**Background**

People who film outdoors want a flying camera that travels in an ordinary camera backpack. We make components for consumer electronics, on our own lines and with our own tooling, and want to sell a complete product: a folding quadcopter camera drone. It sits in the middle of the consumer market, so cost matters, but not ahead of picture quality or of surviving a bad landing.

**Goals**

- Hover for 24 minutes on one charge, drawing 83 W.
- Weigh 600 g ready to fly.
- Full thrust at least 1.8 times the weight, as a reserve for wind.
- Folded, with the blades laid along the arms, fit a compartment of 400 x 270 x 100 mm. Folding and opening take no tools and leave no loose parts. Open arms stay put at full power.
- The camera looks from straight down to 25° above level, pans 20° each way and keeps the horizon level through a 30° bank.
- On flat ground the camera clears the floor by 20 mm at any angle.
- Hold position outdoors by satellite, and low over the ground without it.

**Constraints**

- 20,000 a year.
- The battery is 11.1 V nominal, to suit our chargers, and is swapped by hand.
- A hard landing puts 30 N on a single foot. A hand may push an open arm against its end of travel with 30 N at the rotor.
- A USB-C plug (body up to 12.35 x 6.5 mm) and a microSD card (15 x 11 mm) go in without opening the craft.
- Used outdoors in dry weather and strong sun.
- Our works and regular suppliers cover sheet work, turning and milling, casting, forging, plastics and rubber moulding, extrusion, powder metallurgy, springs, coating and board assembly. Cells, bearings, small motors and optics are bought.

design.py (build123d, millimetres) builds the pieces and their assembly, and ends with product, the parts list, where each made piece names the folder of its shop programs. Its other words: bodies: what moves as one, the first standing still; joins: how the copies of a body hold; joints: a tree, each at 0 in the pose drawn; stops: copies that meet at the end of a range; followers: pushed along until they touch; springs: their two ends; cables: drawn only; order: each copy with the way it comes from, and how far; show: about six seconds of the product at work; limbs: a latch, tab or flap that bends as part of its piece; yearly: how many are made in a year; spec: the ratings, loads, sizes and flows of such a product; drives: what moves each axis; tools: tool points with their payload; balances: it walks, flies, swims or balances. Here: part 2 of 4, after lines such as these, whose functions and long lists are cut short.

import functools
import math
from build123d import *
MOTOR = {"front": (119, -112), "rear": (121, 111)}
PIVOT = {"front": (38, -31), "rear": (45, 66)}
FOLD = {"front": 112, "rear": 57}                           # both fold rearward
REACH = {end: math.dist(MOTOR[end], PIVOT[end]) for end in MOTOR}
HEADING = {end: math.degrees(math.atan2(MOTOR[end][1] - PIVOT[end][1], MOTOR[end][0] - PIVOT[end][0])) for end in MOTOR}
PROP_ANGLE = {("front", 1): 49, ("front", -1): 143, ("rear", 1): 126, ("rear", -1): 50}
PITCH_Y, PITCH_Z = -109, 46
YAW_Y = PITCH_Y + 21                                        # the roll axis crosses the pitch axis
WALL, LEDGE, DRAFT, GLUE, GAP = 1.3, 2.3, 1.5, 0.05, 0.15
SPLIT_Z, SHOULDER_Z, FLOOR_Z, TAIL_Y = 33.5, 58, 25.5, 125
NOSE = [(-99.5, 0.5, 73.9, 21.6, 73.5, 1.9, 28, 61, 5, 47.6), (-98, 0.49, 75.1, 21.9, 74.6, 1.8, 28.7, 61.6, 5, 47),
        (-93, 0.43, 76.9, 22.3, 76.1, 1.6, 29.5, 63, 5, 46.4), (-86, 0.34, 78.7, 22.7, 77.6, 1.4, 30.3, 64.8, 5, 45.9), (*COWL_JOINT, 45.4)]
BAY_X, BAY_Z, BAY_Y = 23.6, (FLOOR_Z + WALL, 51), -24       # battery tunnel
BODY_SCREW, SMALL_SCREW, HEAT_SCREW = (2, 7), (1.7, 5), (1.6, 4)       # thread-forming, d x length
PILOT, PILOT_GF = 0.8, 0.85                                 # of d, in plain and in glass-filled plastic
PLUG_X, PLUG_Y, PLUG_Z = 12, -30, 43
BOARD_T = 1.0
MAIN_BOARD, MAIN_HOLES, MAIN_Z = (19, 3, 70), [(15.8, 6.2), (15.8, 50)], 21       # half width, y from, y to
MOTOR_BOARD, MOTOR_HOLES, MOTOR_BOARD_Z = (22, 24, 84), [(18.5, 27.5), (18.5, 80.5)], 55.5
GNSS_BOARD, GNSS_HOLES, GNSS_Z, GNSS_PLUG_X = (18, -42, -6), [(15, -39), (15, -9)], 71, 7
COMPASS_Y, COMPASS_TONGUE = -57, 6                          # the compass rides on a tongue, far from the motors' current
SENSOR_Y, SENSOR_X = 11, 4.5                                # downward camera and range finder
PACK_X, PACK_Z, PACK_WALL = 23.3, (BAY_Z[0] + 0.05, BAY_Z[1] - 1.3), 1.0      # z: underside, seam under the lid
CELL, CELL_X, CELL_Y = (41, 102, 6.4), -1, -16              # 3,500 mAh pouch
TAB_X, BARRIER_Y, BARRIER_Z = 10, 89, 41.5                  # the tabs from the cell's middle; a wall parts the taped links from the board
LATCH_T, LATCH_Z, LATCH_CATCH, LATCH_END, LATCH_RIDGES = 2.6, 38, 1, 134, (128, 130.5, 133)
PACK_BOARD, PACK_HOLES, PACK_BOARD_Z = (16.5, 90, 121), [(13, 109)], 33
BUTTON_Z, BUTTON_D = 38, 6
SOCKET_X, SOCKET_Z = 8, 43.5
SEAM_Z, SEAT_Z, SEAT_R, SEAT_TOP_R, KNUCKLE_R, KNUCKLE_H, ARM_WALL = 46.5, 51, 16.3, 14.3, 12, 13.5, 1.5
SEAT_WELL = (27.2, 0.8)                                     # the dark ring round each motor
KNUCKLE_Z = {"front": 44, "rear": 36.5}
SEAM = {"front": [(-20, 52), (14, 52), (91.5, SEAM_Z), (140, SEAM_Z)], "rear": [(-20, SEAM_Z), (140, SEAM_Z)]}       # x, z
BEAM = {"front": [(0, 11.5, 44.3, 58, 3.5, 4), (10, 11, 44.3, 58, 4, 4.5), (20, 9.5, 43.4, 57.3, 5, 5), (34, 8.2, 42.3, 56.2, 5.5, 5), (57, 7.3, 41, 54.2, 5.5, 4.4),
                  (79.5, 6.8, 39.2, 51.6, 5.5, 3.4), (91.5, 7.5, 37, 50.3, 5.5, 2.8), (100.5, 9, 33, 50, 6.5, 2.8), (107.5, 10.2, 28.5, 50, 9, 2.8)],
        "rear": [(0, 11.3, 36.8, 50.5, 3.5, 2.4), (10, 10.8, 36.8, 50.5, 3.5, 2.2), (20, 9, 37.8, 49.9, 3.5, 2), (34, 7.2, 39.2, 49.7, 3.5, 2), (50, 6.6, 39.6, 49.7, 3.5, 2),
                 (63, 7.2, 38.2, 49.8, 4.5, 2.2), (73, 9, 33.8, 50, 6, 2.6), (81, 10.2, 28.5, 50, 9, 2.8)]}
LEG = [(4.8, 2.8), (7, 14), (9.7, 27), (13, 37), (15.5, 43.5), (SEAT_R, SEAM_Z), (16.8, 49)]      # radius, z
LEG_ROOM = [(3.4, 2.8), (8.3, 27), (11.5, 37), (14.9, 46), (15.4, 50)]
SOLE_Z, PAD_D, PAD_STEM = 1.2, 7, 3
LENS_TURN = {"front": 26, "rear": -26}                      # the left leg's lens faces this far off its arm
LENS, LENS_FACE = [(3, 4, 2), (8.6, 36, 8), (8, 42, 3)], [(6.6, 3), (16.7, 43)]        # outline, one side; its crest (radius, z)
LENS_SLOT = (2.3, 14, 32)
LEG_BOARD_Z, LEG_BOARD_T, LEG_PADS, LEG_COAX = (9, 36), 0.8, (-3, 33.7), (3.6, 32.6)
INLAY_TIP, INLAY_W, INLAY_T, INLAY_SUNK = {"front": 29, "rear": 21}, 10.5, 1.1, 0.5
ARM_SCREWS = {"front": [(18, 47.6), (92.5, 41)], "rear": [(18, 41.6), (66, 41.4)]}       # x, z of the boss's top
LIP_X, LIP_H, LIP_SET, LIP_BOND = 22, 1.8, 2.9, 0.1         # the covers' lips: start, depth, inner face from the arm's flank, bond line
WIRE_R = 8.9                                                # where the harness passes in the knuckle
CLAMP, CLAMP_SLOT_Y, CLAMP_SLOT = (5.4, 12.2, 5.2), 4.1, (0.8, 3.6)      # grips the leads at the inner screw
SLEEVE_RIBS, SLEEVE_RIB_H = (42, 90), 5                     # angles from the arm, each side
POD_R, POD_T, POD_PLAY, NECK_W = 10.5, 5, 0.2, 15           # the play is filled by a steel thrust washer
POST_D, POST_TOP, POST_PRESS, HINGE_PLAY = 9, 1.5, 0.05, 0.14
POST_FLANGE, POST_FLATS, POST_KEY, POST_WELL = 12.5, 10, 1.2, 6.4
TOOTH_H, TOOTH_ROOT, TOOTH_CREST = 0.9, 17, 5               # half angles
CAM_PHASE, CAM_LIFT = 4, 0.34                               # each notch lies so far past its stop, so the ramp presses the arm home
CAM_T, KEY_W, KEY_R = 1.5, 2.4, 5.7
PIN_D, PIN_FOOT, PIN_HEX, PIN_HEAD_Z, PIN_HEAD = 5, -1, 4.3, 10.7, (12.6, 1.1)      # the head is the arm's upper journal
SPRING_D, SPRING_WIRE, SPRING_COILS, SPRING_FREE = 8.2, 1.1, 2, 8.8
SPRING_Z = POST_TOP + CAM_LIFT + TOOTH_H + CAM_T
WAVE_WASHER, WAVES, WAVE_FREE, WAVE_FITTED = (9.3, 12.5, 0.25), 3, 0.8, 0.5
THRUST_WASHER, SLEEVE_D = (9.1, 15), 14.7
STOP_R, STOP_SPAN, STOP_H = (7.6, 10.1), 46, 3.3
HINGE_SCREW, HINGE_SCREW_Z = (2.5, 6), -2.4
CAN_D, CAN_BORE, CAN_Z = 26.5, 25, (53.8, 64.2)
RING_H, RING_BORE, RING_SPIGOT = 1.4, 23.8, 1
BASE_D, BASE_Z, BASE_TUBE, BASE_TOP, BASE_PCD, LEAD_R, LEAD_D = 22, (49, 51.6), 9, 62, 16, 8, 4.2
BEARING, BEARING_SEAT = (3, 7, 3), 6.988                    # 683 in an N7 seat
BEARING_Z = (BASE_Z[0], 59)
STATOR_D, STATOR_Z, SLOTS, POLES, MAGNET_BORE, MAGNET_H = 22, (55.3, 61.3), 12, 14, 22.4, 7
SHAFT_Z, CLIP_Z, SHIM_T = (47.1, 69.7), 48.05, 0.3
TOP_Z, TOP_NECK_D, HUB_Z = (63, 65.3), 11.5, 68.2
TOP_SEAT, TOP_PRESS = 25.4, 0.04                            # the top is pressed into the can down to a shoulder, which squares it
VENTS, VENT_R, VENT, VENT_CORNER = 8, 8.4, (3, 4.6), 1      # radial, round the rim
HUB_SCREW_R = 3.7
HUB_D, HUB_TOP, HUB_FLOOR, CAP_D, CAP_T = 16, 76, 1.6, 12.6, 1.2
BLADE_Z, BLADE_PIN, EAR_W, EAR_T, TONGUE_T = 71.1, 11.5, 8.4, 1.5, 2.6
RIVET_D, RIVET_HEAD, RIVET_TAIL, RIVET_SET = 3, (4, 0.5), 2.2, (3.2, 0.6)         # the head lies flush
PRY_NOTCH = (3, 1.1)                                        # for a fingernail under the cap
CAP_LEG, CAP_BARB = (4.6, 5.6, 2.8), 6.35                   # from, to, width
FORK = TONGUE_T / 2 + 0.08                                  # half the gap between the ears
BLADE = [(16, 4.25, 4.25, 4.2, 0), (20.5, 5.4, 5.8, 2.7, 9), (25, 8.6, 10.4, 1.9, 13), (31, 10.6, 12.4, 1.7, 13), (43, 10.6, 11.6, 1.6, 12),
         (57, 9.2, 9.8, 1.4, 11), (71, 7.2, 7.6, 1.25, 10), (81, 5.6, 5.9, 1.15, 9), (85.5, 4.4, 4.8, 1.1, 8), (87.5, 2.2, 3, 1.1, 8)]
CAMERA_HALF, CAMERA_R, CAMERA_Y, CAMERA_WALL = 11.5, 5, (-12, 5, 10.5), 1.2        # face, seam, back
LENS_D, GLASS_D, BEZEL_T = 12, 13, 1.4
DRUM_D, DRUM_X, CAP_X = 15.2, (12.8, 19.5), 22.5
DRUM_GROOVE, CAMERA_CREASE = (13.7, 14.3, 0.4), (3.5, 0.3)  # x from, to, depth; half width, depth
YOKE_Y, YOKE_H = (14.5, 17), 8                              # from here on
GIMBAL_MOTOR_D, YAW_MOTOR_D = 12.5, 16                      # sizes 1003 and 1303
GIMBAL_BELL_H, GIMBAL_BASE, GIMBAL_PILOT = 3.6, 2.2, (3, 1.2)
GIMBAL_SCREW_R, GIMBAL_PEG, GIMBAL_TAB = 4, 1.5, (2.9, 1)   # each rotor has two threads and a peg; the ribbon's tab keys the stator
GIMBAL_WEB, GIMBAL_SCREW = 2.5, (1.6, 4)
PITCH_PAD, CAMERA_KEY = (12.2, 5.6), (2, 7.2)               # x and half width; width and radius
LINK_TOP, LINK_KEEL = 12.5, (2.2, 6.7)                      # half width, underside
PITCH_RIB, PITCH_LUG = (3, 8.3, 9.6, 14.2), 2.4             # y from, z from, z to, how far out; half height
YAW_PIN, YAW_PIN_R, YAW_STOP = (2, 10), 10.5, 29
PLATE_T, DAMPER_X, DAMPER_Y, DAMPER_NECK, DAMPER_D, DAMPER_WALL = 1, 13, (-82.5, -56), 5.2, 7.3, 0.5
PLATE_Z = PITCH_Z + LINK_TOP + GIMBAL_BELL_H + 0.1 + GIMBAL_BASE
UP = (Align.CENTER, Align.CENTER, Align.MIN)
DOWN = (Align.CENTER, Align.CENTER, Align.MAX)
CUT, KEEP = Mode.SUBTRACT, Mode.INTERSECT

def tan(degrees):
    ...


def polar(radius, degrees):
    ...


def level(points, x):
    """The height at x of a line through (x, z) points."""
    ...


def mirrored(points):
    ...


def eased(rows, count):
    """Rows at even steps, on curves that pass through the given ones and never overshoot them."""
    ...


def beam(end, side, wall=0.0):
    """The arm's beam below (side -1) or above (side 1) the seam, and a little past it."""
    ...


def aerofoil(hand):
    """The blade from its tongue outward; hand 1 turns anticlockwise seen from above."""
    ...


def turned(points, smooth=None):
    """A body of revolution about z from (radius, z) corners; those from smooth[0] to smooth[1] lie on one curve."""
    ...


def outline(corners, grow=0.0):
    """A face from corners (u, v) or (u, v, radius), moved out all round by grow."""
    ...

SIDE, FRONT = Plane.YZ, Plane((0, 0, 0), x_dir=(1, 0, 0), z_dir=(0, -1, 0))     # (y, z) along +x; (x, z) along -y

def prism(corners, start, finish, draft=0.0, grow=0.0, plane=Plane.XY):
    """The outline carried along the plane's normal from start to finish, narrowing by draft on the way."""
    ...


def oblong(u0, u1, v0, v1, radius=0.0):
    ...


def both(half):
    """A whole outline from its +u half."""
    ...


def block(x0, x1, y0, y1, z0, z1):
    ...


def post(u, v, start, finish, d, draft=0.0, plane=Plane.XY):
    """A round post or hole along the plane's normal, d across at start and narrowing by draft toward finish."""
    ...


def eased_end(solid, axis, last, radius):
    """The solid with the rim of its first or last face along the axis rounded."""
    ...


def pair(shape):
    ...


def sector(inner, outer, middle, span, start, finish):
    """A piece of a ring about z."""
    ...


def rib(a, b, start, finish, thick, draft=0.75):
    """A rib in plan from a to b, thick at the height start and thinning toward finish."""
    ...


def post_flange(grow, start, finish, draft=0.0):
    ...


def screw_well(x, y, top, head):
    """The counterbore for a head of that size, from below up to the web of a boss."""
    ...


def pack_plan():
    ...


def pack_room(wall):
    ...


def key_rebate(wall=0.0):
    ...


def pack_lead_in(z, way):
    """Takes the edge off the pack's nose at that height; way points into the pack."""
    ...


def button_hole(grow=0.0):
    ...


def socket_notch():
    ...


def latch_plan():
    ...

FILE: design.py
def make_battery_case():
    floor = PACK_Z[0] + PACK_WALL
    with BuildPart() as case:
        add(prism(pack_plan(), PACK_Z[1], PACK_Z[0], 0.6))
        add(pair(prism(latch_plan(), PACK_Z[1] - 2, LATCH_Z, 0.6)))
        add([pack_room(PACK_WALL), key_rebate(), pack_lead_in(PACK_Z[0], 1)], mode=CUT)
        add(rib((-15, CELL_Y - 0.9), (15, CELL_Y - 0.9), floor - 0.3, floor + 8, 1.1, 0.6))
        add(pair(rib((16, CELL_Y + CELL[1] + 0.9), (20, CELL_Y + CELL[1] + 0.9), floor - 0.3, floor + 3.5, 1.1, 0.6)))
        add(rib((-5, BARRIER_Y), (17, BARRIER_Y), floor - 0.3, BARRIER_Z, 1.2, 0.6))
        for x, y in mirrored(PACK_HOLES):
            add(post(x, y, PACK_BOARD_Z, floor - 0.3, 3.7, -1))
            add(post(x, y, PACK_BOARD_Z, floor, PILOT * SMALL_SCREW[0]), mode=CUT)
        add(pair(rib((6.5, PACK_BOARD[2]), (14, PACK_BOARD[2]), floor - 0.3, PACK_BOARD_Z, 1.1, 0.6)))      # under the board's rear edge
        add([socket_notch(), button_hole()], mode=CUT)
    return case.part


def make_battery_lid():
    seam = PACK_Z[1]
    with BuildPart() as lid:
        add(prism(pack_plan(), seam, seam + PACK_WALL, 3))
        add(pack_lead_in(seam + PACK_WALL, -1), mode=CUT)
        for side in (1, -1):                                # tongues that locate it for the weld
            add(rib((side * (PACK_X - PACK_WALL - 0.55), 87), (side * (PACK_X - PACK_WALL - 0.55), 98), seam + 0.2, seam - 1.5, 0.95, 0))
            add([rib((side * 10, y), (side * 15, y), seam + 0.2, seam - 1.5, 0.95, 0) for y in (BAY_Y + PACK_WALL + 0.55, TAIL_Y - PACK_WALL - 0.55)])
    return lid.part


def make_power_button():
    """z points out of the battery. The stem hangs on a membrane, 0.3 off the switch."""
    rim = BUTTON_D / 2
    with BuildPart() as button:
        add(turned([(0, -3.2), (0.8, -3.2), (0.95, 0.1), (rim - 0.65, 0.1), (rim - 0.6, -2), (rim + 1, -2), (rim + 1, -1), (rim, -1), (rim, 0.3), (rim - 0.3, 0.6), (0, 0.6)]))
    return button.part


# ================================================================ arms: x runs from the pivot to the motor, z as in the craft
def above_seam(end, lift=0.0):
    return prism([(x, z + lift) for x, z in SEAM[end]] + [(140, 90), (-20, 90)], -60, 60, plane=FRONT)


def knuckle(end, side, wall=0.0):
    """The barrel below (side -1) or above (side 1) the seam, and a little past it."""
    seam, far = level(SEAM[end], 0), KNUCKLE_Z[end] + (KNUCKLE_H + 0.1) * (side > 0) - side * wall
    rim = KNUCKLE_R - wall - abs(far - seam) * tan(DRAFT)
    with BuildPart(mode=Mode.PRIVATE) as barrel:
        add(turned([(0, seam - 3 * side), (KNUCKLE_R - wall + 3 * tan(DRAFT), seam - 3 * side), (rim, far), (0, far)]))
        fillet(barrel.edges().filter_by(GeomType.CIRCLE).sort_by(Axis.Z)[-1 if side > 0 else 0], 0.5 if wall else 1.3)
    return barrel.part.solid()


def leg(wall=False):
    if wall:
        return turned([(0, LEG_ROOM[0][1]), *LEG_ROOM, (0, LEG_ROOM[-1][1])])
    return turned([(0, SOLE_Z), (PAD_D / 2 + 0.2, SOLE_Z), (4.4, SOLE_Z + 0.5), *LEG, (0, LEG[-1][1])], (3, 2 + len(LEG)))


def lens_frame(end, side):
    """On the leg's axis, with x toward the lens."""
    return Location((REACH[end], 0, 0), (0, 0, side * LENS_TURN[end]))


def lens_slot(end, side, grow=0.0):
    """The window behind the lens, cut along the arm."""
    half, *heights = LENS_SLOT
    (y0, low), (y1, high) = ((polar(level([(z, r) for r, z in LEG], z) - ARM_WALL / 2, side * LENS_TURN[end])[1], z) for z in heights)
    return prism([(y0 - half, low, 1), (y0 + half, low, 1), (y1 + half, high, 1), (y1 - half, high, 1)], REACH[end] + 2, REACH[end] + 40, grow=grow, plane=SIDE)


def harness_notch(side):
    """Where the wires leave a rear knuckle."""
    return Rot(0, 0, side * 165) * prism(both([(1.9, SEAM_Z - 4, 1.2), (2.1, SEAM_Z + 1)]), 9, 14, plane=SIDE)


def arm(end, side):
    z, motor = KNUCKLE_Z[end], Pos(REACH[end], 0, 0)
    top, sweep, (near, near_top) = z + PIN_HEAD_Z + PIN_HEAD[1] - 0.05, FOLD[end] + STOP_SPAN + 0.1, ARM_SCREWS[end][0]
    with BuildPart() as part:
        add([knuckle(end, -1), beam(end, -1), motor * leg()])
        add(above_seam(end), mode=CUT)
        add([knuckle(end, -1, ARM_WALL), beam(end, -1, ARM_WALL), motor * leg(True)], mode=CUT)
        add(post(0, 0, top, z + 0.5, SLEEVE_D, -0.55))      # hinge sleeve
        ribs = [rib(polar(5.3, s * angle), polar(15, s * angle), z - 1, z + SLEEVE_RIB_H, 1.4) for angle in SLEEVE_RIBS for s in (1, -1)]
        ribs.append(rib((5.3, 0), (near - 2.2, 0), z - 1, min(z + SLEEVE_RIB_H, near_top) - 0.3, 1.4))
        ribs += [sector(5.3, 11, s * (180 - sweep / 2 - 6), 14, z + 0.5, z + STOP_H) for s in (1, -1)]       # abutments of the stop
        room = knuckle(end, -1, ARM_WALL / 2) + beam(end, -1, ARM_WALL / 2)
        add([web & room for web in ribs])
        add([post(0, 0, z - 1, top + 1, POST_D + HINGE_PLAY - 0.02, -0.55), post(0, 0, z + PIN_HEAD_Z - WAVE_FITTED, top + 1, PIN_HEAD[0] + HINGE_PLAY)], mode=CUT)
        add(prism(oblong(-KEY_W / 2, KEY_W / 2, -KEY_R, KEY_R), z + POST_TOP + 0.4, top + 1, -0.55, HINGE_PLAY / 2), mode=CUT)
        add(sector(*STOP_R, 180, sweep, z - 1, z + STOP_H + 0.1), mode=CUT)
        for x, boss in ARM_SCREWS[end]:
            add(post(x, 0, boss, 25, 5.4, -1) & beam(end, -1, ARM_WALL / 2))
            add([screw_well(x, 0, boss, 1.9 * SMALL_SCREW[0]), post(x, 0, boss - 3, boss + 1, SMALL_SCREW[0] + 0.3)], mode=CUT)
        add(post(REACH[end], 0, 0, 5, PAD_STEM), mode=CUT)
        add(lens_slot(end, side), mode=CUT)
        if end == "rear":
            add(harness_notch(side), mode=CUT)
    return part.part


def make_front_arm_left():
    return arm("front", 1)


def make_front_arm_right():
    return arm("front", -1)


def make_rear_arm_left():
    return arm("rear", 1)


def make_rear_arm_right():
    return arm("rear", -1)


def inlay_plan(end, grow=0.0):
    tip, reach = INLAY_TIP[end], REACH[end]
    wedge = prism([(tip, -0.65, 0.5), (reach - 12, -INLAY_W / 2), (reach - 12, INLAY_W / 2), (tip, 0.65, 0.5)], 45, 62, grow=grow)
    return wedge - post(reach, 0, 40, 65, 2 * (SEAT_R - 0.8 - grow))


def motor_holes():
    return [polar(BASE_PCD / 2, 45 + 90 * k) for k in range(4)]


def lip_span(end):
    return prism(oblong(LIP_X, REACH[end] - SEAT_R, -15, 15), 58, 43, DRAFT)


def cover_channel(end):
    """The room under a cover. It leaves two lips that lap the arm's walls; bonded, arm and cover are one tube."""
    def between_lips(x, half, *_):
        y, seam = half - LIP_SET, level(SEAM[end], x)
        return Wire.make_polygon([(x, *corner) for corner in both([(y - z * tan(DRAFT), seam + z) for z in (-15, 15)])])
    lips = lip_span(end) - Solid.make_loft([between_lips(*row) for row in eased(BEAM[end], 22)])
    return beam(end, 1, ARM_WALL) - post(REACH[end], 0, 40, 60, 28) - lips


def arm_cover(end):
    motor, floor = Pos(REACH[end], 0, 0), BASE_Z[0]
    slope = (SEAT_R - SEAT_TOP_R) / (SEAT_Z - SEAM_Z)
    with BuildPart() as cover:
        add([knuckle(end, 1), beam(end, 1), motor * turned([(0, SEAM_Z - 3), (SEAT_R + 3 * slope, SEAM_Z - 3), (SEAT_TOP_R, SEAT_Z), (0, SEAT_Z)])])
        add(above_seam(end, GLUE) - block(-20, 40, -20, 20, KNUCKLE_Z[end] + KNUCKLE_H, 95), mode=KEEP)
        add(beam(end, -1, ARM_WALL + LIP_BOND) & (lip_span(end) & (above_seam(end, -LIP_H) - above_seam(end, 0.5))))      # lips
        add([knuckle(end, 1, ARM_WALL), cover_channel(end), post(REACH[end], 0, floor - ARM_WALL, 40, 26.2, -2)], mode=CUT)
        add(motor * sector(13.3, 14.4, 0, 250, SEAM_Z - 1.4, SEAM_Z + 0.5))      # spigot
        add([post(REACH[end], 0, floor, SEAT_Z + 1, BASE_D + 0.3, -3), post(REACH[end], 0, SEAT_Z - SEAT_WELL[1], SEAT_Z + 1, SEAT_WELL[0], -3)], mode=CUT)
        add([post(REACH[end] + x, y, 44, 52, 2.2) for x, y in motor_holes()], mode=CUT)
        add(post(REACH[end] - LEAD_R, 0, floor - 0.5, BASE_Z[1] + 0.3, LEAD_D - 0.18, 0.55))       # bush that keeps the leads off the base
        add([post(REACH[end], 0, 44, 52, 7), post(REACH[end] - LEAD_R, 0, 44, 53, 2.3)], mode=CUT)
        for x, boss in ARM_SCREWS[end]:
            add(post(x, 0, boss, 60, 3.5, -0.75) & (beam(end, 1, ARM_WALL / 2) + block(x - 3, x + 3, -3, 3, 30, level(SEAM[end], x))))
            add(post(x, 0, boss, boss + 6, PILOT_GF * SMALL_SCREW[0]), mode=CUT)
        add(inlay_plan(end) - beam(end, 1).moved(Pos(0, 0, -INLAY_SUNK - GLUE)) - block(0, 140, -9, 9, 40, SEAM_Z + 1), mode=CUT)
        if end == "front":
            add(sector(WIRE_R - 1.7, WIRE_R + 1.3, 180, 44, 50, 60), mode=CUT)      # the harness leaves upward
    return cover.part


def make_front_arm_cover():
    return arm_cover("front")


def make_rear_arm_cover():
    return arm_cover("rear")


def inlay(end):
    with BuildPart() as part:
        add(inlay_plan(end, -0.1))
        add(beam(end, 1).moved(Pos(0, 0, INLAY_T - INLAY_SUNK)), mode=KEEP)
        add([beam(end, 1).moved(Pos(0, 0, -INLAY_SUNK)), block(0, 140, -9, 9, 40, SEAM_Z + 1)], mode=CUT)
    return part.part


def make_front_inlay():
    return inlay("front")


def make_rear_inlay():
    return inlay("rear")


def make_leg_lens():
    (r0, z0), (r1, z1) = LENS_FACE
    with BuildPart() as lens:
        add(prism(both(LENS), 0, 30, plane=SIDE))
        add(turned([(0, z0), (r0, z0), (r1, z1), (0, z1)]), mode=KEEP)
        seat = turned([(0, LEG[0][1]), *((r + GLUE, z) for r, z in LEG), (0, LEG[-1][1])], (1, len(LEG)))
        half, low, high = LENS_SLOT
        tongue = prism(oblong(0.6 - half, half - 0.6, low + 0.1, high - 0.1, 1.5), 3, 30, plane=SIDE) - turned([(0, z0), (r0 - 2.6, z0), (r1 - 3.9, z1), (0, z1)])
        add(seat - tongue, mode=CUT)
    return lens.part


def make_foot_pad():
    stem, floor = PAD_STEM / 2 - 0.03, LEG_ROOM[0][1] + 0.05
    with BuildPart() as pad:
        add(turned([(0, 0), (PAD_D / 2 - 0.8, 0), (PAD_D / 2, 0.7), (PAD_D / 2, SOLE_Z), (stem, SOLE_Z), (stem, floor), (stem + 0.55, floor), (stem + 0.55, floor + 0.4),
                    (stem - 0.4, floor + 1.7), (0, floor + 1.7)]))
    return pad.part


def make_cable_clamp():                                     # z = 0 on the arm's inner boss
    (length, width, high), (slot, deep) = CLAMP, CLAMP_SLOT
    with BuildPart() as clamp:
        add(prism(oblong(-length / 2, length / 2, -width / 2, width / 2, 1), 0, high, 1))
        add(post(0, 0, 0, high, 3.25, -0.75), mode=CUT)     # stretched 0.25 over the cover's boss
        add([prism(oblong(-length, length, y - slot / 2, y + slot / 2), high - deep, high, -1) for y in (CLAMP_SLOT_Y, -CLAMP_SLOT_Y)], mode=CUT)
    return clamp.part


# ================================================================ hinge, z = 0 at the knuckle's underside
def cam_teeth(root, angles):
    """A pair of radial teeth at each angle, hanging from the height root."""
    def flanks(x):
        return Wire.make_polygon([(x, s * x * tan(angle), root - z) for s, angle, z in
                                  ((-1, TOOTH_ROOT, 0), (1, TOOTH_ROOT, 0), (1, TOOTH_CREST, TOOTH_H), (-1, TOOTH_CREST, TOOTH_H))])
    tooth = Solid.make_loft([flanks(2), flanks(5)], ruled=True)
    return [Rot(0, 0, angle + half) * tooth for angle in angles for half in (0, 180)]


def cam_track(start):
    return post(0, 0, start, start + TOOTH_H, POST_D - 0.1) - post(0, 0, start, start + TOOTH_H, PIN_D + 0.9)


def hexagon(across, start, finish):
    return prism([polar(across / math.sqrt(3), 60 * k) for k in range(6)], start, finish)


POST_FOOT = -POD_PLAY - POD_T


def hinge_post(end):
    """x halves the arm's swing; the cam finds a notch at each end of it, and none between."""
    with BuildPart() as part:
        add([post_flange(0, POST_FOOT, POST_FOOT + POST_KEY), post(0, 0, POST_FOOT + POST_KEY, POST_TOP, POST_D)])
        add(cam_track(POST_TOP))
        add(cam_teeth(POST_TOP + TOOTH_H, [side * (FOLD[end] / 2 + CAM_PHASE) for side in (1, -1)]), mode=CUT)
        add([hexagon(PIN_HEX + 0.08, PIN_FOOT, POST_TOP), post(0, 0, -5, 5, HINGE_SCREW[0] + 0.2), post(0, 0, HINGE_SCREW_Z, POST_FOOT, POST_WELL, -1)], mode=CUT)
    return part.part


def make_hinge_post_front():
    return hinge_post("front")


def make_hinge_post_rear():
    return hinge_post("rear")


def make_hinge_cam():
    with BuildPart() as cam:
        with BuildSketch():
            Circle(POST_D / 2)
            RectangleRounded(KEY_W, 2 * KEY_R, 0.3)
            Circle(PIN_D / 2 + 0.06, mode=CUT)
        extrude(amount=CAM_T)
        add([tooth & cam_track(-TOOTH_H) for tooth in cam_teeth(0, [0])])
    return cam.part


HINGE_PIN = [(0, PIN_FOOT), (PIN_HEX / 2 - 0.2, PIN_FOOT), (PIN_D / 2, PIN_FOOT + 0.55), (PIN_D / 2, PIN_HEAD_Z), (PIN_HEAD[0] / 2, PIN_HEAD_Z),
             (PIN_HEAD[0] / 2, PIN_HEAD_Z + PIN_HEAD[1] - 0.15), (PIN_HEAD[0] / 2 - 0.15, PIN_HEAD_Z + PIN_HEAD[1]), (0, PIN_HEAD_Z + PIN_HEAD[1])]
PIN_HEX_TOP, PIN_THREAD, PIN_DRILLED = POST_TOP + 0.2, 5.4, 6.4


def make_hinge_pin():
    """Its hexagon foot stands in the post, so the screw can be tightened, steel on steel. Hardened and tempered to yield at 640 MPa."""
    with BuildPart() as pin:
        add(turned(HINGE_PIN))
        add(post(0, 0, PIN_FOOT, PIN_HEX_TOP, PIN_D + 1) - hexagon(PIN_HEX, PIN_FOOT, PIN_HEX_TOP), mode=CUT)
        add(turned([(0, PIN_FOOT), (1.25, PIN_FOOT), (1.25, PIN_FOOT + PIN_THREAD), (1.025, PIN_FOOT + PIN_THREAD), (1.025, PIN_FOOT + PIN_DRILLED),
                    (0, PIN_FOOT + PIN_DRILLED + 0.6)]), mode=CUT)
    return pin.part


def make_hinge_spring():
    with BuildPart() as spring:
        with BuildSketch():
            Circle(SPRING_D / 2)
            Circle(SPRING_D / 2 - SPRING_WIRE, mode=CUT)
        extrude(amount=PIN_HEAD_Z - SPRING_Z)
    return spring.part


# ================================================================ motors and propellers, about the motor's axis
def make_motor_base():
    (low, high), seat, width = BASE_Z, BEARING_SEAT / 2, BEARING[2]
    with BuildPart() as base:
        add(turned([(seat + 0.2, low), (BASE_D / 2, low), (BASE_D / 2, high), (BASE_TUBE / 2 + 0.8, high), (BASE_TUBE / 2 + 0.8, STATOR_Z[0]), (BASE_TUBE / 2 - 0.02, STATOR_Z[0]),
                    (BASE_TUBE / 2 - 0.02, BASE_TOP), (seat, BASE_TOP), (seat, BEARING_Z[1]), (seat - 0.4, BEARING_Z[1]), (seat - 0.4, BEARING_Z[0] + width), (seat, BEARING_Z[0] + width),
                    (seat, low + 0.2)]))
        add([post(x, y, low, high, 2) for x, y in motor_holes()], mode=CUT)
        add([post(*polar(LEAD_R, 90 * k), low, high, LEAD_D) for k in range(4)], mode=CUT)      # one for the leads, three for air
    return base.part


def make_motor_can():
    with BuildPart() as can:
        add(turned([(CAN_BORE / 2, CAN_Z[0]), (CAN_D / 2, CAN_Z[0]), (CAN_D / 2, CAN_Z[1]), (TOP_SEAT / 2, CAN_Z[1]), (TOP_SEAT / 2, TOP_Z[0]), (CAN_BORE / 2, TOP_Z[0])]))
    return can.part


RING_RIM = [(CAN_D / 2, 0), (CAN_D / 2, RING_H - 0.6), (CAN_D / 2 - 0.6, RING_H), (RING_BORE / 2, RING_H)]


def make_end_ring():
    """z = 0 on the can's end; the magnets stand on its spigot."""
    with BuildPart() as ring:
        add(turned([(RING_BORE / 2, -RING_SPIGOT), (CAN_BORE / 2 - 0.02, -RING_SPIGOT), (CAN_BORE / 2 - 0.02, 0), *RING_RIM]))
    return ring.part


def make_top_ring():
    """z = 0 on the can's end; it covers the seam of can and top."""
    with BuildPart() as ring:
        add(turned([(RING_BORE / 2, 0), *RING_RIM]))
    return ring.part


BELL_TOP = [((TOP_SEAT + TOP_PRESS) / 2, TOP_Z[0]), ((TOP_SEAT + TOP_PRESS) / 2, CAN_Z[1] - GLUE), (RING_BORE / 2 - 0.02, CAN_Z[1] - GLUE), (RING_BORE / 2 - 0.02, TOP_Z[1]),
            (10, TOP_Z[1]), (7, TOP_Z[1] + 1.5), (TOP_NECK_D / 2, TOP_Z[1] + 1.5), (TOP_NECK_D / 2, HUB_Z)]
BELL_BOSS_R = 2.1                                           # bears on the inner ring

def make_bell_top():
    """The finished bell is balanced with putty inside its rim."""
    low = BEARING_Z[1] + BEARING[2]
    with BuildPart() as top:
        add(turned([(1.5, low), (BELL_BOSS_R, low), (BELL_BOSS_R, TOP_Z[0]), *BELL_TOP, (1.5, HUB_Z)]))
        with BuildSketch(Plane.XY.offset(TOP_Z[0])):
            with PolarLocations(VENT_R, VENTS):
                RectangleRounded(*VENT, VENT_CORNER)
        extrude(amount=HUB_Z - TOP_Z[0], mode=CUT)
        add([post(0, y, TOP_Z[0], HUB_Z, 2) for y in (HUB_SCREW_R, -HUB_SCREW_R)], mode=CUT)
    return top.part


SHAFT_SEAT_Z, SHAFT_PRESS = BEARING_Z[1] + BEARING[2] + 0.2, 0.024      # above it the shaft is pressed in the bell
JOURNAL_D = BEARING[0] - 0.02                               # ground h6: it slides through both inner rings, with a gap for the bond
CLIP_GROOVE = (2.3, 0.65)                                   # DIN 6799


def make_motor_shaft():
    (low, high), r, seat, root, lip = SHAFT_Z, JOURNAL_D / 2, (BEARING[0] + SHAFT_PRESS) / 2, CLIP_GROOVE[0] / 2, CLIP_Z + CLIP_GROOVE[1]
    with BuildPart() as shaft:
        add(turned([(0, low), (r - 0.2, low), (r, low + 0.2), (r, CLIP_Z), (root, CLIP_Z), (root, lip), (r, lip), (r, SHAFT_SEAT_Z), (seat, SHAFT_SEAT_Z),
                    (seat, high - 0.3), (r - 0.2, high), (0, high)]))
    return shaft.part


def hub_forks(grow=0.0):
    """The two gaps for the blades' tongues, and behind each a window for a barb of the cap."""
    half, top = CAP_LEG[2] / 2 + 0.3, BLADE_Z + FORK + grow
    return [block(s * (BLADE_PIN - EAR_W / 2 - 0.2), s * 30, -9, 9, BLADE_Z - FORK - grow, top).fuse(block(s * 5.2, s * 30, -half, half, HUB_Z + HUB_FLOOR, top)) for s in (1, -1)]


def make_propeller_hub():
    ear_z = (HUB_Z, BLADE_Z + FORK + EAR_T)
    with BuildPart() as hub:
        add(turned([(0, HUB_Z), (HUB_D / 2, HUB_Z), (HUB_D / 2 - 0.2, HUB_TOP - 0.3), (0, HUB_TOP - 0.3)]))
        fillet(hub.edges().filter_by(GeomType.CIRCLE).sort_by(Axis.Z)[-1], 1.2)
        tip = BLADE_PIN + EAR_W / 2
        add(prism(oblong(-tip, tip, -EAR_W / 2, EAR_W / 2, EAR_W / 2 - 0.05), *ear_z, 0.6))
        add([*hub_forks(), post(0, 0, HUB_TOP - CAP_T, HUB_TOP, CAP_D), post(0, 0, HUB_Z + HUB_FLOOR, HUB_TOP, CAP_D - 1, -1)], mode=CUT)
        add([post(0, 0, 60, 80, 3.1), *(post(0, y, 60, 80, 2.2) for y in (HUB_SCREW_R, -HUB_SCREW_R))], mode=CUT)
        for x in (BLADE_PIN, -BLADE_PIN):
            add([post(x, 0, BLADE_Z, 80, RIVET_D + 0.05), post(x, 0, BLADE_Z, 60, RIVET_TAIL + 0.05), post(x, 0, BLADE_Z + RIVET_TOP - 0.03, 80, RIVET_HEAD[0] + 0.15)], mode=CUT)
        add(prism(oblong(CAP_D / 2 - 1, HUB_D, -PRY_NOTCH[0] / 2, PRY_NOTCH[0] / 2), HUB_TOP - 0.3 - PRY_NOTCH[1], HUB_TOP, -3), mode=CUT)
    return hub.part


def make_hub_cap():
    r, (inner, outer, wide), low, catch = CAP_D / 2 - 0.06, CAP_LEG, HUB_Z + HUB_FLOOR + 0.2, BLADE_Z + FORK - 0.2
    leg_side = [(inner, HUB_TOP - 1), (inner + 0.1, low), (outer - 0.1, low), (CAP_BARB, catch - 0.3), (CAP_BARB, catch), (outer, catch), (outer, HUB_TOP - 1)]
    with BuildPart() as cap:
        add(turned([(0, HUB_TOP - CAP_T), (r - 0.2, HUB_TOP - CAP_T), (r, HUB_TOP - CAP_T + 0.2), (r, HUB_TOP - 0.25), (r / 2, HUB_TOP + 0.1), (0.6, HUB_TOP + 0.2),
                    (0, HUB_TOP - 0.05)], (3, 5)))
        add(pair(prism(leg_side, -5, 5, plane=FRONT) & prism(oblong(0, 8, -wide / 2, wide / 2), HUB_TOP - 1, low, 0.75)))      # snap legs
    return cap.part


# a shoulder rivet: it clamps the lower ear only, so the blade stays free
RIVET_TOP, RIVET_FOOT = FORK + EAR_T - RIVET_HEAD[1], HUB_Z - BLADE_Z
RIVET_BODY = [(RIVET_TAIL / 2, -FORK), (RIVET_D / 2, -FORK), (RIVET_D / 2, RIVET_TOP), (RIVET_HEAD[0] / 2, RIVET_TOP), (RIVET_HEAD[0] / 2, RIVET_TOP + RIVET_HEAD[1] - 0.1),
              (RIVET_HEAD[0] / 2 - 0.1, RIVET_TOP + RIVET_HEAD[1]), (0, RIVET_TOP + RIVET_HEAD[1])]
BLADE_RIVET = [(0, RIVET_FOOT - RIVET_SET[1]), (RIVET_SET[0] / 2 - 0.3, RIVET_FOOT - RIVET_SET[1]), (RIVET_SET[0] / 2, RIVET_FOOT - 0.3), (RIVET_SET[0] / 2, RIVET_FOOT),
               (RIVET_TAIL / 2, RIVET_FOOT), *RIVET_BODY]


def make_blade_pin():
    with BuildPart() as pin:
        add(turned(BLADE_RIVET))
    return pin.part


def blade(hand):
    with BuildPart() as part:
        add(aerofoil(hand))
        add([post(0, 0, -TONGUE_T / 2, TONGUE_T / 2, EAR_W), block(0, BLADE[0][0] - BLADE_PIN + 0.1, -EAR_W / 2, EAR_W / 2, -TONGUE_T / 2, TONGUE_T / 2)])
        add(post(0, 0, -3, 3, RIVET_D + 0.12), mode=CUT)
    return part.part


def make_blade_cw():
    return blade(-1)


def make_blade_ccw():
    return blade(1)


# ================================================================ gimbal: the origin is where pitch and roll cross
AFT = Plane((0, 0, 0), x_dir=(-1, 0, 0), z_dir=(0, 1, 0))   # (-x, z) along +y
CAMERA_FACE = oblong(-CAMERA_HALF, CAMERA_HALF, -CAMERA_HALF, CAMERA_HALF, CAMERA_R)
CAMERA_TAPER = 2
CAMERA_GROWTH = (CAMERA_Y[1] - CAMERA_Y[0]) * tan(CAMERA_TAPER)
TRUNNION_X = CAMERA_HALF - CAMERA_Y[0] * tan(CAMERA_TAPER)  # the camera's side at the pitch axis


PAD_STOCK, ROTOR_SCREWS = 0.35, (GIMBAL_SCREW_R, -GIMBAL_SCREW_R)


def camera_casting():
    face, seam, _ = CAMERA_Y
    (pad_x, pad), (rib_y, low, high, rib_x), (half, deep) = PITCH_PAD, PITCH_RIB, CAMERA_CREASE
    with BuildPart(mode=Mode.PRIVATE) as housing:
        add(prism(CAMERA_FACE, face, seam, -CAMERA_TAPER, plane=AFT))
        chamfer(housing.faces().sort_by(Axis.Y)[0].edges(), 0.4)
        add(prism(oblong(-half, half, TRUNNION_X - deep, 15), 0, face, -0.6, plane=AFT), mode=CUT)
        add(prism(oblong(-pad_x - PAD_STOCK, -10, -pad, pad), seam, -pad, 1, plane=AFT))      # for the pitch motor
        add(prism(oblong(10, rib_x, low, high), seam, rib_y, 1, plane=AFT))                   # end stop
        add(prism(CAMERA_FACE, face + BEZEL_T, face - 1, -4, -CAMERA_WALL - 0.1, AFT), mode=CUT)
        add(eased_end(prism(CAMERA_FACE, seam, face + BEZEL_T + CAMERA_WALL, 2.5, CAMERA_GROWTH - CAMERA_WALL, AFT), Axis.Y, False, 0.8), mode=CUT)
        add([post(0, 0, face, 0, LENS_D + 0.1, plane=AFT), prism(oblong(-CAMERA_KEY[0] / 2, CAMERA_KEY[0] / 2, -CAMERA_KEY[1], 0), face, 0, grow=0.04, plane=AFT)], mode=CUT)
    return housing.part


def make_camera_housing():
    with BuildPart() as housing:
        add(camera_casting())
        split(bisect_by=SIDE.offset(PITCH_PAD[0]), keep=Keep.BOTTOM)
        add([post(0, 0, 8, 15, GIMBAL_PILOT[0], plane=SIDE), post(-GIMBAL_SCREW_R, 0, 8, 15, GIMBAL_PEG, plane=SIDE),
             post(0, 0, -8, -15, BEARING[0], plane=SIDE)], mode=CUT)       # seats of motor and idler
    return housing.part


def make_camera_back():
    _, seam, end = CAMERA_Y
    with BuildPart() as back_cover:
        add(prism(CAMERA_FACE, seam, seam + 0.7, 3, CAMERA_GROWTH, AFT))      # a land, so that the rim fills
        add(prism(CAMERA_FACE, seam + 0.7, end, 36, CAMERA_GROWTH - 0.7 * tan(3), AFT))
        add(prism(CAMERA_FACE, seam, seam - 1.2, 5, CAMERA_GROWTH - CAMERA_WALL - GLUE, AFT))
        add(prism(CAMERA_FACE, seam - 1.2, seam + 1, 5, CAMERA_GROWTH - 2.4, AFT), mode=CUT)
        add(eased_end(prism(CAMERA_FACE, seam + 1, end - CAMERA_WALL, 30, CAMERA_GROWTH - 2.4 - 2.2 * tan(5), AFT), Axis.Y, True, 0.7), mode=CUT)
    return back_cover.part


def make_camera_bezel():
    """z points forward from the bezel's seat."""
    with BuildPart() as bezel:
        add(prism(CAMERA_FACE, 0, BEZEL_T - 0.2, 0, -CAMERA_WALL - 0.1 - GLUE))
        add(turned([(0, 0), (9, 0), (9, BEZEL_T), (8.7, BEZEL_T + 0.4), (8.1, BEZEL_T + 0.4), (7.9, BEZEL_T), (7.5, BEZEL_T), (7.3, BEZEL_T + 0.3), (0, BEZEL_T + 0.3)]))
        add([post(0, 0, 0.95, 3, GLASS_D + 0.1), post(0, 0, -1, 3, GLASS_D - 2)], mode=CUT)
    return bezel.part


GIMBAL_SEAT, IDLER_X = GIMBAL_MOTOR_D + 0.05, (DRUM_X[0] + 0.9, DRUM_X[0] + 3.9)        # the idler's bearing
BELL_ROOM, STATOR_X = GIMBAL_MOTOR_D - 0.7, PITCH_PAD[0] + GIMBAL_BELL_H + 0.1          # the pitch motor stops on the step between
CORE_DRAFT, CORE_STOCK, COUNTERSINK = 3, 0.25, (1.8, 3.1)


def screw_seat(place):
    """A countersunk hole through a web, which lies below the place."""
    hole, mouth = COUNTERSINK
    return place * turned([(0, 1), (mouth / 2 + 1, 1), (hole / 2, (hole - mouth) / 2), (hole / 2, -GIMBAL_WEB - 0.5), (0, -GIMBAL_WEB - 0.5)])


YOKE_SCREWS = [Location(FRONT) * Pos(x, 0, -YOKE_Y[0]) for x in ROTOR_SCREWS]


def yoke_cores(grow=0.0):
    """The cored holes of the two drums."""
    def core(side, floor, bore, mouth):
        wide = bore + 2 * (grow - CORE_STOCK - (mouth - floor) * tan(CORE_DRAFT))
        return post(0, 0, side * floor, side * 45, wide, -CORE_DRAFT, SIDE)
    half, tab_x = GIMBAL_TAB[0] / 2 + 0.04, STATOR_X + GIMBAL_BASE - GIMBAL_TAB[1] - 0.15
    keyway = prism(oblong(4, 10, -half, half), tab_x, 45, -CORE_DRAFT, grow, SIDE)      # for the pitch motor's tab and ribbon
    return [core(1, DRUM_X[0] - 1, BELL_ROOM, STATOR_X).fuse(keyway), core(-1, IDLER_X[1] + CORE_STOCK, GIMBAL_SEAT, DRUM_X[1])]


def yoke_casting():
    (inner, outer), (front, rear), (start, finish, deep) = DRUM_X, YOKE_Y, DRUM_GROOVE
    plan = [(inner, -11), (outer, -11), (outer, 7.9), (inner + 2.4, 8.6), (inner + 2.4, rear, 3), (-inner - 2.4, rear, 3), (-inner - 2.4, 8.6), (-outer, 7.9),
            (-outer, -11), (-inner, -11), (-inner, front, 1.5), (inner, front, 1.5)]
    r = DRUM_D / 2
    drum = turned([(0, 0), (r, 0), (r, start - 0.1), (r - deep, start), (r - deep, finish), (r, finish + 0.1), (r, outer), (0, outer)])
    with BuildPart(mode=Mode.PRIVATE) as yoke:
        add([*pair(Location(SIDE) * drum), block(-inner - 3, inner + 3, 0, rear + 1, -YOKE_H / 2, YOKE_H / 2), post(0, 0, front - 1, rear + 1, 11, plane=AFT)])
        add([prism(oblong(-PITCH_RIB[3] - 0.3, -inner + 1, -PITCH_RIB[2] - 0.3, -5), 0, s * PITCH_LUG, 3) for s in (1, -1)])      # end stop
        add(prism(plan, 0, 9, 1).fuse(prism(plan, 0, -9, 1)), mode=KEEP)
        add(yoke_cores(), mode=CUT)
    return yoke.part


def make_roll_yoke():
    with BuildPart() as yoke:
        add(yoke_casting())
        for start, d in ((DRUM_X[0] - 1, BELL_ROOM), (STATOR_X, GIMBAL_SEAT), (-IDLER_X[1], GIMBAL_SEAT), (-IDLER_X[0], BEARING_SEAT), (-DRUM_X[0] + 1, BEARING[1] - 1)):
            add(post(0, 0, start, math.copysign(CAP_X, start), d, plane=SIDE), mode=CUT)
        add([post(0, z, YOKE_Y[0] - 1, YOKE_Y[1] + 1, d, plane=AFT) for z, d in ((0, GIMBAL_PILOT[0]), (GIMBAL_SCREW_R, GIMBAL_PEG))], mode=CUT)
        add([screw_seat(place) for place in YOKE_SCREWS], mode=CUT)
    return yoke.part


def cap_notch():
    return prism(oblong(4, DRUM_D, -1, 1), CAP_X - DRUM_X[1] - 1.4, -1, -2)


def make_drum_cap():
    """z points outward from the drum's end, x rearward."""
    r, high, seat = DRUM_D / 2, CAP_X - DRUM_X[1], GIMBAL_MOTOR_D / 2
    with BuildPart() as cap:
        add(turned([(0, high), (r - 1.2, high), (r - 0.05, high - 1.1), (r, 0), (seat, 0), (seat, -0.7), (seat - 1, -0.7), (seat - 1.1, high - 1.4), (0, high - 1.4)]))
        add(cap_notch(), mode=CUT)                          # the lead leaves here
    return cap.part


IDLER, IDLER_BORE = [(0, 0), (1.3, 0), (1.51, 0.3), (1.51, 2), (1.5, 2), (1.5, 6.3), (2.1, 6.3), (2.1, 6.9), (0, 6.9)], 1.7      # z runs outward


def make_idler_pin():                                       # the camera's lead passes through it
    with BuildPart() as pin:
        add(turned(IDLER))
        add(post(0, 0, 0, IDLER[-1][1], IDLER_BORE), mode=CUT)
    return pin.part


LINK_STOCK, LINK_AXIS, LINK_SEAT = 0.4, YAW_Y - PITCH_Y, YOKE_Y[1] + GIMBAL_BELL_H + 0.1 + GIMBAL_BASE
LINK_SCREWS = [*(Pos(x, LINK_AXIS, LINK_TOP - GIMBAL_WEB) * Rot(180, 0, 0) for x in ROTOR_SCREWS), *(Location(AFT) * Pos(x, 0, LINK_SEAT + GIMBAL_WEB) for x in ROTOR_SCREWS)]


def link_casting():
    """An angle: the roll motor stands on its back plate, the yaw motor on its head, whose tail carries the stop pin."""
    (half, keel), under, top, r = LINK_KEEL, LINK_TOP - GIMBAL_WEB, LINK_TOP + LINK_STOCK, GIMBAL_MOTOR_D / 2
    head = oblong(-r, r, under, top, 0.5)
    with BuildPart(mode=Mode.PRIVATE) as link:
        add([prism(head, LINK_SEAT, YOKE_Y[1] + 0.4, 1, plane=AFT), prism(oblong(-half, half, keel, top), LINK_SEAT, YOKE_Y[0] + 0.3, 1, plane=AFT)])
        add(prism(both([(r, -r, r - 1), (r, top, 0.5)]), LINK_SEAT, LINK_SEAT + GIMBAL_WEB, 1, plane=AFT))
        add(prism(oblong(-2.4, 2.4, under - 0.5, top, 0.5), LINK_SEAT, LINK_AXIS + YAW_PIN_R + 2.3, 1, plane=AFT))
    return link.part


def make_yaw_link():
    with BuildPart() as link:
        add(link_casting())
        split(bisect_by=Plane.XY.offset(LINK_TOP), keep=Keep.BOTTOM)
        add([post(0, LINK_AXIS + y, LINK_TOP, LINK_TOP - GIMBAL_PILOT[1] - 0.4, d) for y, d in ((0, GIMBAL_PILOT[0]), (-GIMBAL_SCREW_R, GIMBAL_PEG))], mode=CUT)
        add(post(0, LINK_AXIS + YAW_PIN_R, LINK_TOP, LINK_KEEL[1], YAW_PIN[0]), mode=CUT)
        add([screw_seat(place) for place in LINK_SCREWS], mode=CUT)
    return link.part


PLATE_EDGE, PLATE_STOP = DAMPER_X + 4.3, polar(YAW_PIN_R, 90 - YAW_STOP)[0] + YAW_PIN[0] / 2
PLATE_OUTLINE = both([(6.5, YAW_Y - 2.7, 1.5), (10, DAMPER_Y[0] - 4.3, 1.5), (PLATE_EDGE, DAMPER_Y[0] - 4.3, 4), (PLATE_EDGE, DAMPER_Y[0] + 4, 2), (11.5, DAMPER_Y[0] + 8, 2),
                      (11.5, DAMPER_Y[1] - 8, 2), (PLATE_EDGE, DAMPER_Y[1] - 4, 2), (PLATE_EDGE, DAMPER_Y[1] + 4.3, 4)])
PLATE_WINDOW = oblong(-PLATE_STOP, PLATE_STOP, YAW_Y + 6.2, DAMPER_Y[1], 1.5)


def make_gimbal_plate():                                    # x and y as in the craft
    with BuildPart() as plate:
        with BuildSketch():
            add(outline(PLATE_OUTLINE))
            add(outline(PLATE_WINDOW), mode=CUT)
            with Locations(*((x, y) for x in (DAMPER_X, -DAMPER_X) for y in DAMPER_Y)):
                Circle(DAMPER_NECK / 2, mode=CUT)
            with Locations(*((x, YAW_Y) for x in ROTOR_SCREWS)):
                Circle(0.9, mode=CUT)
        extrude(amount=PLATE_T, dir=(0, 0, 1))
    return plate.part


DAMPER_H = PLATE_Z - SHOULDER_Z - WALL


def damper_core():
    bore, ends = DAMPER_NECK / 2 - DAMPER_WALL, (-WALL - 1.2, DAMPER_H + PLATE_T + 1.2)
    return turned([(0, ends[0]), (bore, ends[0]), (bore, 0.5), (bore + 0.4, 0.6), (DAMPER_D / 2 - DAMPER_WALL, DAMPER_H / 2), (bore + 0.4, DAMPER_H - 0.6), (bore, DAMPER_H - 0.5),
                   (bore, ends[1]), (0, ends[1])], (3, 5))


def make_damper():                                          # z = 0 on the deck
    neck, top = DAMPER_NECK / 2, DAMPER_H + PLATE_T
    with BuildPart() as damper:
        add(turned([(0, -WALL - 1.1), (neck, -WALL - 1.1), (neck + 0.6, -WALL - 0.5), (neck + 0.6, -WALL), (neck, -WALL), (neck, 0), (neck + 0.2, 0), (DAMPER_D / 2, DAMPER_H / 2),
                    (neck + 0.2, DAMPER_H), (neck, DAMPER_H), (neck, top), (neck + 0.6, top), (neck + 0.6, top + 0.5), (neck, top + 1.1), (0, top + 1.1)], (6, 8)))
        add(damper_core(), mode=CUT)
    return damper.part


# ================================================================ boards
def board(corners, holes, thick=BOARD_T):
    with BuildPart() as part:
        with BuildSketch():
            add(outline(corners))
            if holes:
                with Locations(*mirrored(holes)):
                    Circle(1, mode=CUT)
        extrude(amount=thick, dir=(0, 0, 1))
    return part.part


def board_outline(size):
    return oblong(-size[0], size[0], size[1], size[2], 2)


def leg_board_outline():
    """It wedges in the leg's cone; y is the height."""
    low, high = LEG_BOARD_Z
    half = lambda z: math.sqrt(level([(z, r) for r, z in LEG_ROOM], z) ** 2 - (LEG_BOARD_T / 2) ** 2) - GLUE
    return both([(half(low), low), (half(LEG_ROOM[1][1]), LEG_ROOM[1][1]), (half(LEG_ROOM[1][1]), high)])


LAMP_BOARD = oblong(-2.1, 2.1, -6, 6, 1.5)
GNSS_OUTLINE = both([(COMPASS_TONGUE, COMPASS_Y - 3.5, 2), (COMPASS_TONGUE, GNSS_BOARD[1], 2), (*GNSS_BOARD[:2], 2), (*GNSS_BOARD[::2], 2)])


def make_motor_board():
    return board(board_outline(MOTOR_BOARD), MOTOR_HOLES)


def make_main_board():
    return board(board_outline(MAIN_BOARD), MAIN_HOLES)


def make_satellite_board():
    return board(GNSS_OUTLINE, GNSS_HOLES)


def make_battery_board():
    return board(board_outline(PACK_BOARD), PACK_HOLES)


def make_leg_board():
    return board(leg_board_outline(), [], LEG_BOARD_T)


def make_lamp_board():
    return board(LAMP_BOARD, [], LEG_BOARD_T)


# ================================================================ bought parts
def screw(d, length, head, high, tip, socket=False):
    """The origin is under the head; the shank points to -z."""
    with BuildPart() as part:
        add(turned([(0, -length), (tip[0] / 2, -length), (d / 2, tip[1] - length), (d / 2, 0), (head / 2, 0), (head / 2, high * (0.9 if socket == "cap" else 0.45)),
                    (head * (0.46 if socket == "cap" else 0.31), high), (0, high)]))
        with BuildSketch(Plane.XY.offset(high)):
            if socket:
                RegularPolygon(0.75, 6, major_radius=False)
            else:
                Rectangle(0.5 * head, 0.12 * head)
                Rectangle(0.12 * head, 0.5 * head)
        extrude(amount=-high / 2, mode=CUT)
    return part.part


def make_tapping_screw(d, length):
    return screw(d, length, 1.9 * d, 0.83 * d, (0.2 * d, 0.8 * d))


def make_pan_screw(d, length):
    return screw(d, length, 2 * d, 0.8 * d, (0.75 * d, 0.12 * d))


def make_hub_screw():
    return screw(2, 5, 3.8, 2, (1.5, 0.24), "cap")


def make_hinge_screw():
    return screw(*HINGE_SCREW, 4.7, 1.4, (1.9, 0.3), "button")


def make_gimbal_screw():
    """Countersunk; the origin is on the head's face."""
    d, length = GIMBAL_SCREW
    with BuildPart() as part:
        add(turned([(0, -length), (0.375 * d, -length), (d / 2, 0.2 - length), (d / 2, -0.75), (1.45, -0.1), (1.45, 0), (0, 0)]))
        with BuildSketch():
            Rectangle(1.6, 0.35)
            Rectangle(0.35, 1.6)
        extrude(amount=-0.5, mode=CUT)
    return part.part


def make_dowel(d, length):
    with BuildPart() as dowel:
        Cylinder(d / 2, length, align=UP)
        chamfer(dowel.edges().filter_by(GeomType.CIRCLE), 0.15)
    return dowel.part


def make_wave_washer():
    """At its free height; it is pressed between the arm's sleeve and the head of the hinge pin."""
    *diameters, thick = WAVE_WASHER
    rise = lambda angle: (WAVE_FREE - thick) * math.sin(math.radians(WAVES * angle / 2)) ** 2
    rims = [Edge.make_spline([(*polar(d / 2, angle), rise(angle)) for angle in range(0, 360, 10)], periodic=True, parameters=list(range(37))) for d in diameters]
    with BuildPart() as washer:
        add(Solid.extrude(Face.make_surface_from_curves(*rims), (0, 0, thick)))
    return washer.part


def make_ring(bore, outside, high):
    with BuildPart() as ring:
        Cylinder(outside / 2, high, align=UP)
        Cylinder(bore / 2, high, align=UP, mode=CUT)
    return ring.part


def make_e_clip():
    with BuildPart() as clip:
        with BuildSketch():
            Circle(3)
            Circle(1.15, mode=CUT)
            Polygon((0, 0.97), (0, -0.97), (1.2, -0.97), (3.2, -1.3), (3.2, 1.3), (1.2, 0.97), align=None, mode=CUT)
        extrude(amount=0.6)
    return clip.part


def make_stator():
    low, high = STATOR_Z
    with BuildPart() as stator:
        with BuildSketch(Plane.XY.offset(low)):
            Circle(STATOR_D / 2)
            Circle(STATOR_D / 2 - 0.9, mode=CUT)
            with PolarLocations(STATOR_D / 2, SLOTS, 180 / SLOTS):
                Rectangle(3, 1.2, mode=CUT)
            Circle(6)
            with PolarLocations(8, SLOTS):
                Rectangle(5, 1.4)
            Circle(BASE_TUBE / 2, mode=CUT)
        extrude(amount=high - low)
        coil = prism(oblong(-1.5, 1.5, low - 1.4, high + 0.9, 1.3), 6.3, 9.7, -6, plane=SIDE)
        add([Rot(0, 0, k * 360 / SLOTS) * coil for k in range(SLOTS)])
    return stator.part


def make_magnet_ring():
    with BuildPart() as magnets:
        with BuildSketch():
            Circle(CAN_BORE / 2 - 0.03)
            Circle(MAGNET_BORE / 2, mode=CUT)
            with PolarLocations(MAGNET_BORE / 2, POLES):
                Rectangle(1.8, 0.8, mode=CUT)
        extrude(amount=MAGNET_H)
    return magnets.part


GIMBAL_STATOR_Z = GIMBAL_BELL_H + 0.1, GIMBAL_BELL_H + 0.1 + GIMBAL_BASE


ROTOR_PLATE = 1.8


def make_gimbal_rotor(d):
    """z runs from the driven link into the motor."""
    bell, high, (pilot, deep) = d / 2 - 0.55, GIMBAL_BELL_H, GIMBAL_PILOT
    with BuildPart() as rotor:
        add(turned([(0, -deep), (pilot / 2 - 0.3, -deep), (pilot / 2 - 0.02, 0.3 - deep), (pilot / 2 - 0.02, 0), (bell, 0), (bell, high), (bell - 0.6, high), (bell - 0.6, ROTOR_PLATE),
                    (1, ROTOR_PLATE), (1, GIMBAL_STATOR_Z[1] - 0.3), (0, GIMBAL_STATOR_Z[1] - 0.3)]))
        add(post(0, GIMBAL_SCREW_R, 0, -1, GIMBAL_PEG - 0.06))
        add([post(x, 0, 0, ROTOR_PLATE, GIMBAL_SCREW[0]) for x in ROTOR_SCREWS], mode=CUT)
    return rotor.part


def make_gimbal_stator(d):
    (low, high), (wide, thick), core = GIMBAL_STATOR_Z, GIMBAL_TAB, d / 2 - 1.35
    with BuildPart() as stator:
        add(turned([(1.03, ROTOR_PLATE + 0.05), (2, ROTOR_PLATE + 0.05), (2, ROTOR_PLATE + 0.4), (core, ROTOR_PLATE + 0.4), (core, low), (d / 2, low), (d / 2, high), (1.03, high)]))
        add(block(-wide / 2, wide / 2, -d / 2 + 0.5, -d / 2 - 0.8, high - thick, high))
        add([post(x, 0, high, high - 2.6, GIMBAL_SCREW[0]) for x in ROTOR_SCREWS], mode=CUT)
    return stator.part


def make_camera_module():
    """z points forward from the bezel's seat. Its collar stops on the housing's wall, and a key levels it."""
    wide, reach = CAMERA_KEY
    with BuildPart() as module:
        add(turned([(0, -10), (LENS_D / 2, -10), (LENS_D / 2, -2.4), (7.5, -2.4), (7.5, -CAMERA_WALL), (LENS_D / 2, -CAMERA_WALL), (LENS_D / 2, -0.05), (5.2, -0.05), (5, -0.4), (4.6, -0.4),
                    (4.4, -0.8), (3.9, -0.8), (3.5, -1.4), (2, -0.8), (0, -0.55)], (12, 14)))
        add([block(-wide / 2, wide / 2, -5.5, -reach, -CAMERA_WALL, -0.2), block(-7, 7, -7, 7, -12, -9.5), prism(oblong(-8.5, 8.5, -8.5, 8.5, 3), -13.6, -12)])
    return module.part


def make_lens_glass():
    with BuildPart() as glass:
        Cylinder(GLASS_D / 2, 0.6, align=UP)
    return glass.part


def make_side_camera():
    with BuildPart() as camera:
        Box(6, 6, 3.5, align=DOWN)
        add(turned([(0, 0), (2.5, 0), (2.5, 2), (1.7, 2), (1.2, 2.3), (0, 2.5)], (3, 5)))
    return camera.part


def make_down_sensor():
    with BuildPart() as sensor:
        Box(17, 8, 3, align=DOWN)
        with Locations((SENSOR_X, 0), (-SENSOR_X, 0)):
            Cylinder(2.8, 7, align=DOWN)
    return sensor.part


def make_usb_socket():
    """It hangs under the board; the origin is on the board, at the mouth, and y points out."""
    with BuildPart() as socket:
        add(prism(oblong(-4.47, 4.47, -3.2, 0, 1.2), 0, 7.3, plane=FRONT))
        add(prism(oblong(-4.17, 4.17, -2.9, -0.3, 1.2), -1, 6.2, plane=FRONT), mode=CUT)
        add(block(-3.35, 3.35, -6.5, -0.8, -1.95, -1.25))   # tongue
    return socket.part


def make_card_socket():
    """Placed like the USB socket; the card latches with its end 0.9 out."""
    with BuildPart() as socket:
        add(block(-7, 7, -15, 0, -1.9, 0))
        add(block(-5.6, 5.6, -14.1, 1, -1.5, -0.3), mode=CUT)
    return socket.part


def make_slab(length, width, high, corner):
    with BuildPart() as slab:
        with BuildSketch():
            RectangleRounded(length, width, corner)
        extrude(amount=high)
    return slab.part


BLADES_X = [(k - 2.5) * 2.5 for k in range(6)]              # plus and minus in turn, so that their fields cancel


def make_battery_plug():                                    # x and y as in the craft
    with BuildPart() as plug:
        add([block(-8.5, 8.5, PLUG_Y - 2.5, BAY_Y - 0.2, 0, 6.5), prism(oblong(-PLUG_X - 2.5, PLUG_X + 2.5, PLUG_Y - 2.5, PLUG_Y + 2.5, 2), 0, 1.2)])
        add([block(x - 0.3, x + 0.3, BAY_Y - 1, BAY_Y + 4.5, 2, 5.2) for x in BLADES_X])
        add([post(x, PLUG_Y, 0, 2, 2) for x in (PLUG_X, -PLUG_X)], mode=CUT)
    return plug.part


def make_battery_socket():
    with BuildPart() as socket:
        add(block(-SOCKET_X, SOCKET_X, BAY_Y, BAY_Y + 6, 0, PACK_Z[1] - SOCKET_Z - GLUE))
        add([block(x - 0.32, x + 0.32, BAY_Y, BAY_Y + 5, 1.2, 5) for x in BLADES_X], mode=CUT)
    return socket.part


# ================================================================ places
TURNED_OVER = Rot(180, 0, 0)
GIMBAL = Pos(0, PITCH_Y, PITCH_Z)
CAMERA_SEAT = GIMBAL * Location(FRONT.offset(-CAMERA_Y[0] - BEZEL_T))
GIMBAL_MOTORS = [Pos(0, YAW_Y, PITCH_Z + LINK_TOP) * Rot(0, 0, 180), GIMBAL * Location(AFT.offset(YOKE_Y[1])), GIMBAL * Location(SIDE.offset(PITCH_PAD[0])) * Rot(0, 0, 90)]
CELL_Z = [PACK_Z[0] + PACK_WALL + GLUE + k * (CELL[2] + GLUE) for k in range(4)]       # under each cell, and under the pad
CELL_SIDE, CELL_END = CELL_X + CELL[0] / 2, CELL_Y + CELL[1]
LAMP_BOARD_Z = -1.5 / math.hypot(1, NOSE[0][1]) - GLUE - LEG_BOARD_T


def flank(side, x, y, z):
    """z points out of that flank, x rearward."""
    return Location(Plane((side * x, y, z), x_dir=(0, 1, 0), z_dir=(side, 0, 0)))


def arm_place(end, side):
    return Location((side * PIVOT[end][0], PIVOT[end][1], 0), (0, 0, HEADING[end] if side > 0 else 180 - HEADING[end]))


def hinge_place(end, side):
    return arm_place(end, side) * Pos(0, 0, KNUCKLE_Z[end])


def post_place(end, side):
    return hinge_place(end, side) * Rot(0, 0, side * FOLD[end] / 2)


def motor_place(end, side):
    return arm_place(end, side) * Pos(REACH[end], 0, 0)


def lens_place(end, side):
    return arm_place(end, side) * lens_frame(end, side)


def rotor_place(end, side):
    return Location((side * MOTOR[end][0], MOTOR[end][1], 0), (0, 0, PROP_ANGLE[end, side]))


def blade_places(corner):
    return [rotor_place(*corner) * Rot(0, 0, turn) * Pos(BLADE_PIN, 0, BLADE_Z) for turn in (0, 180)]
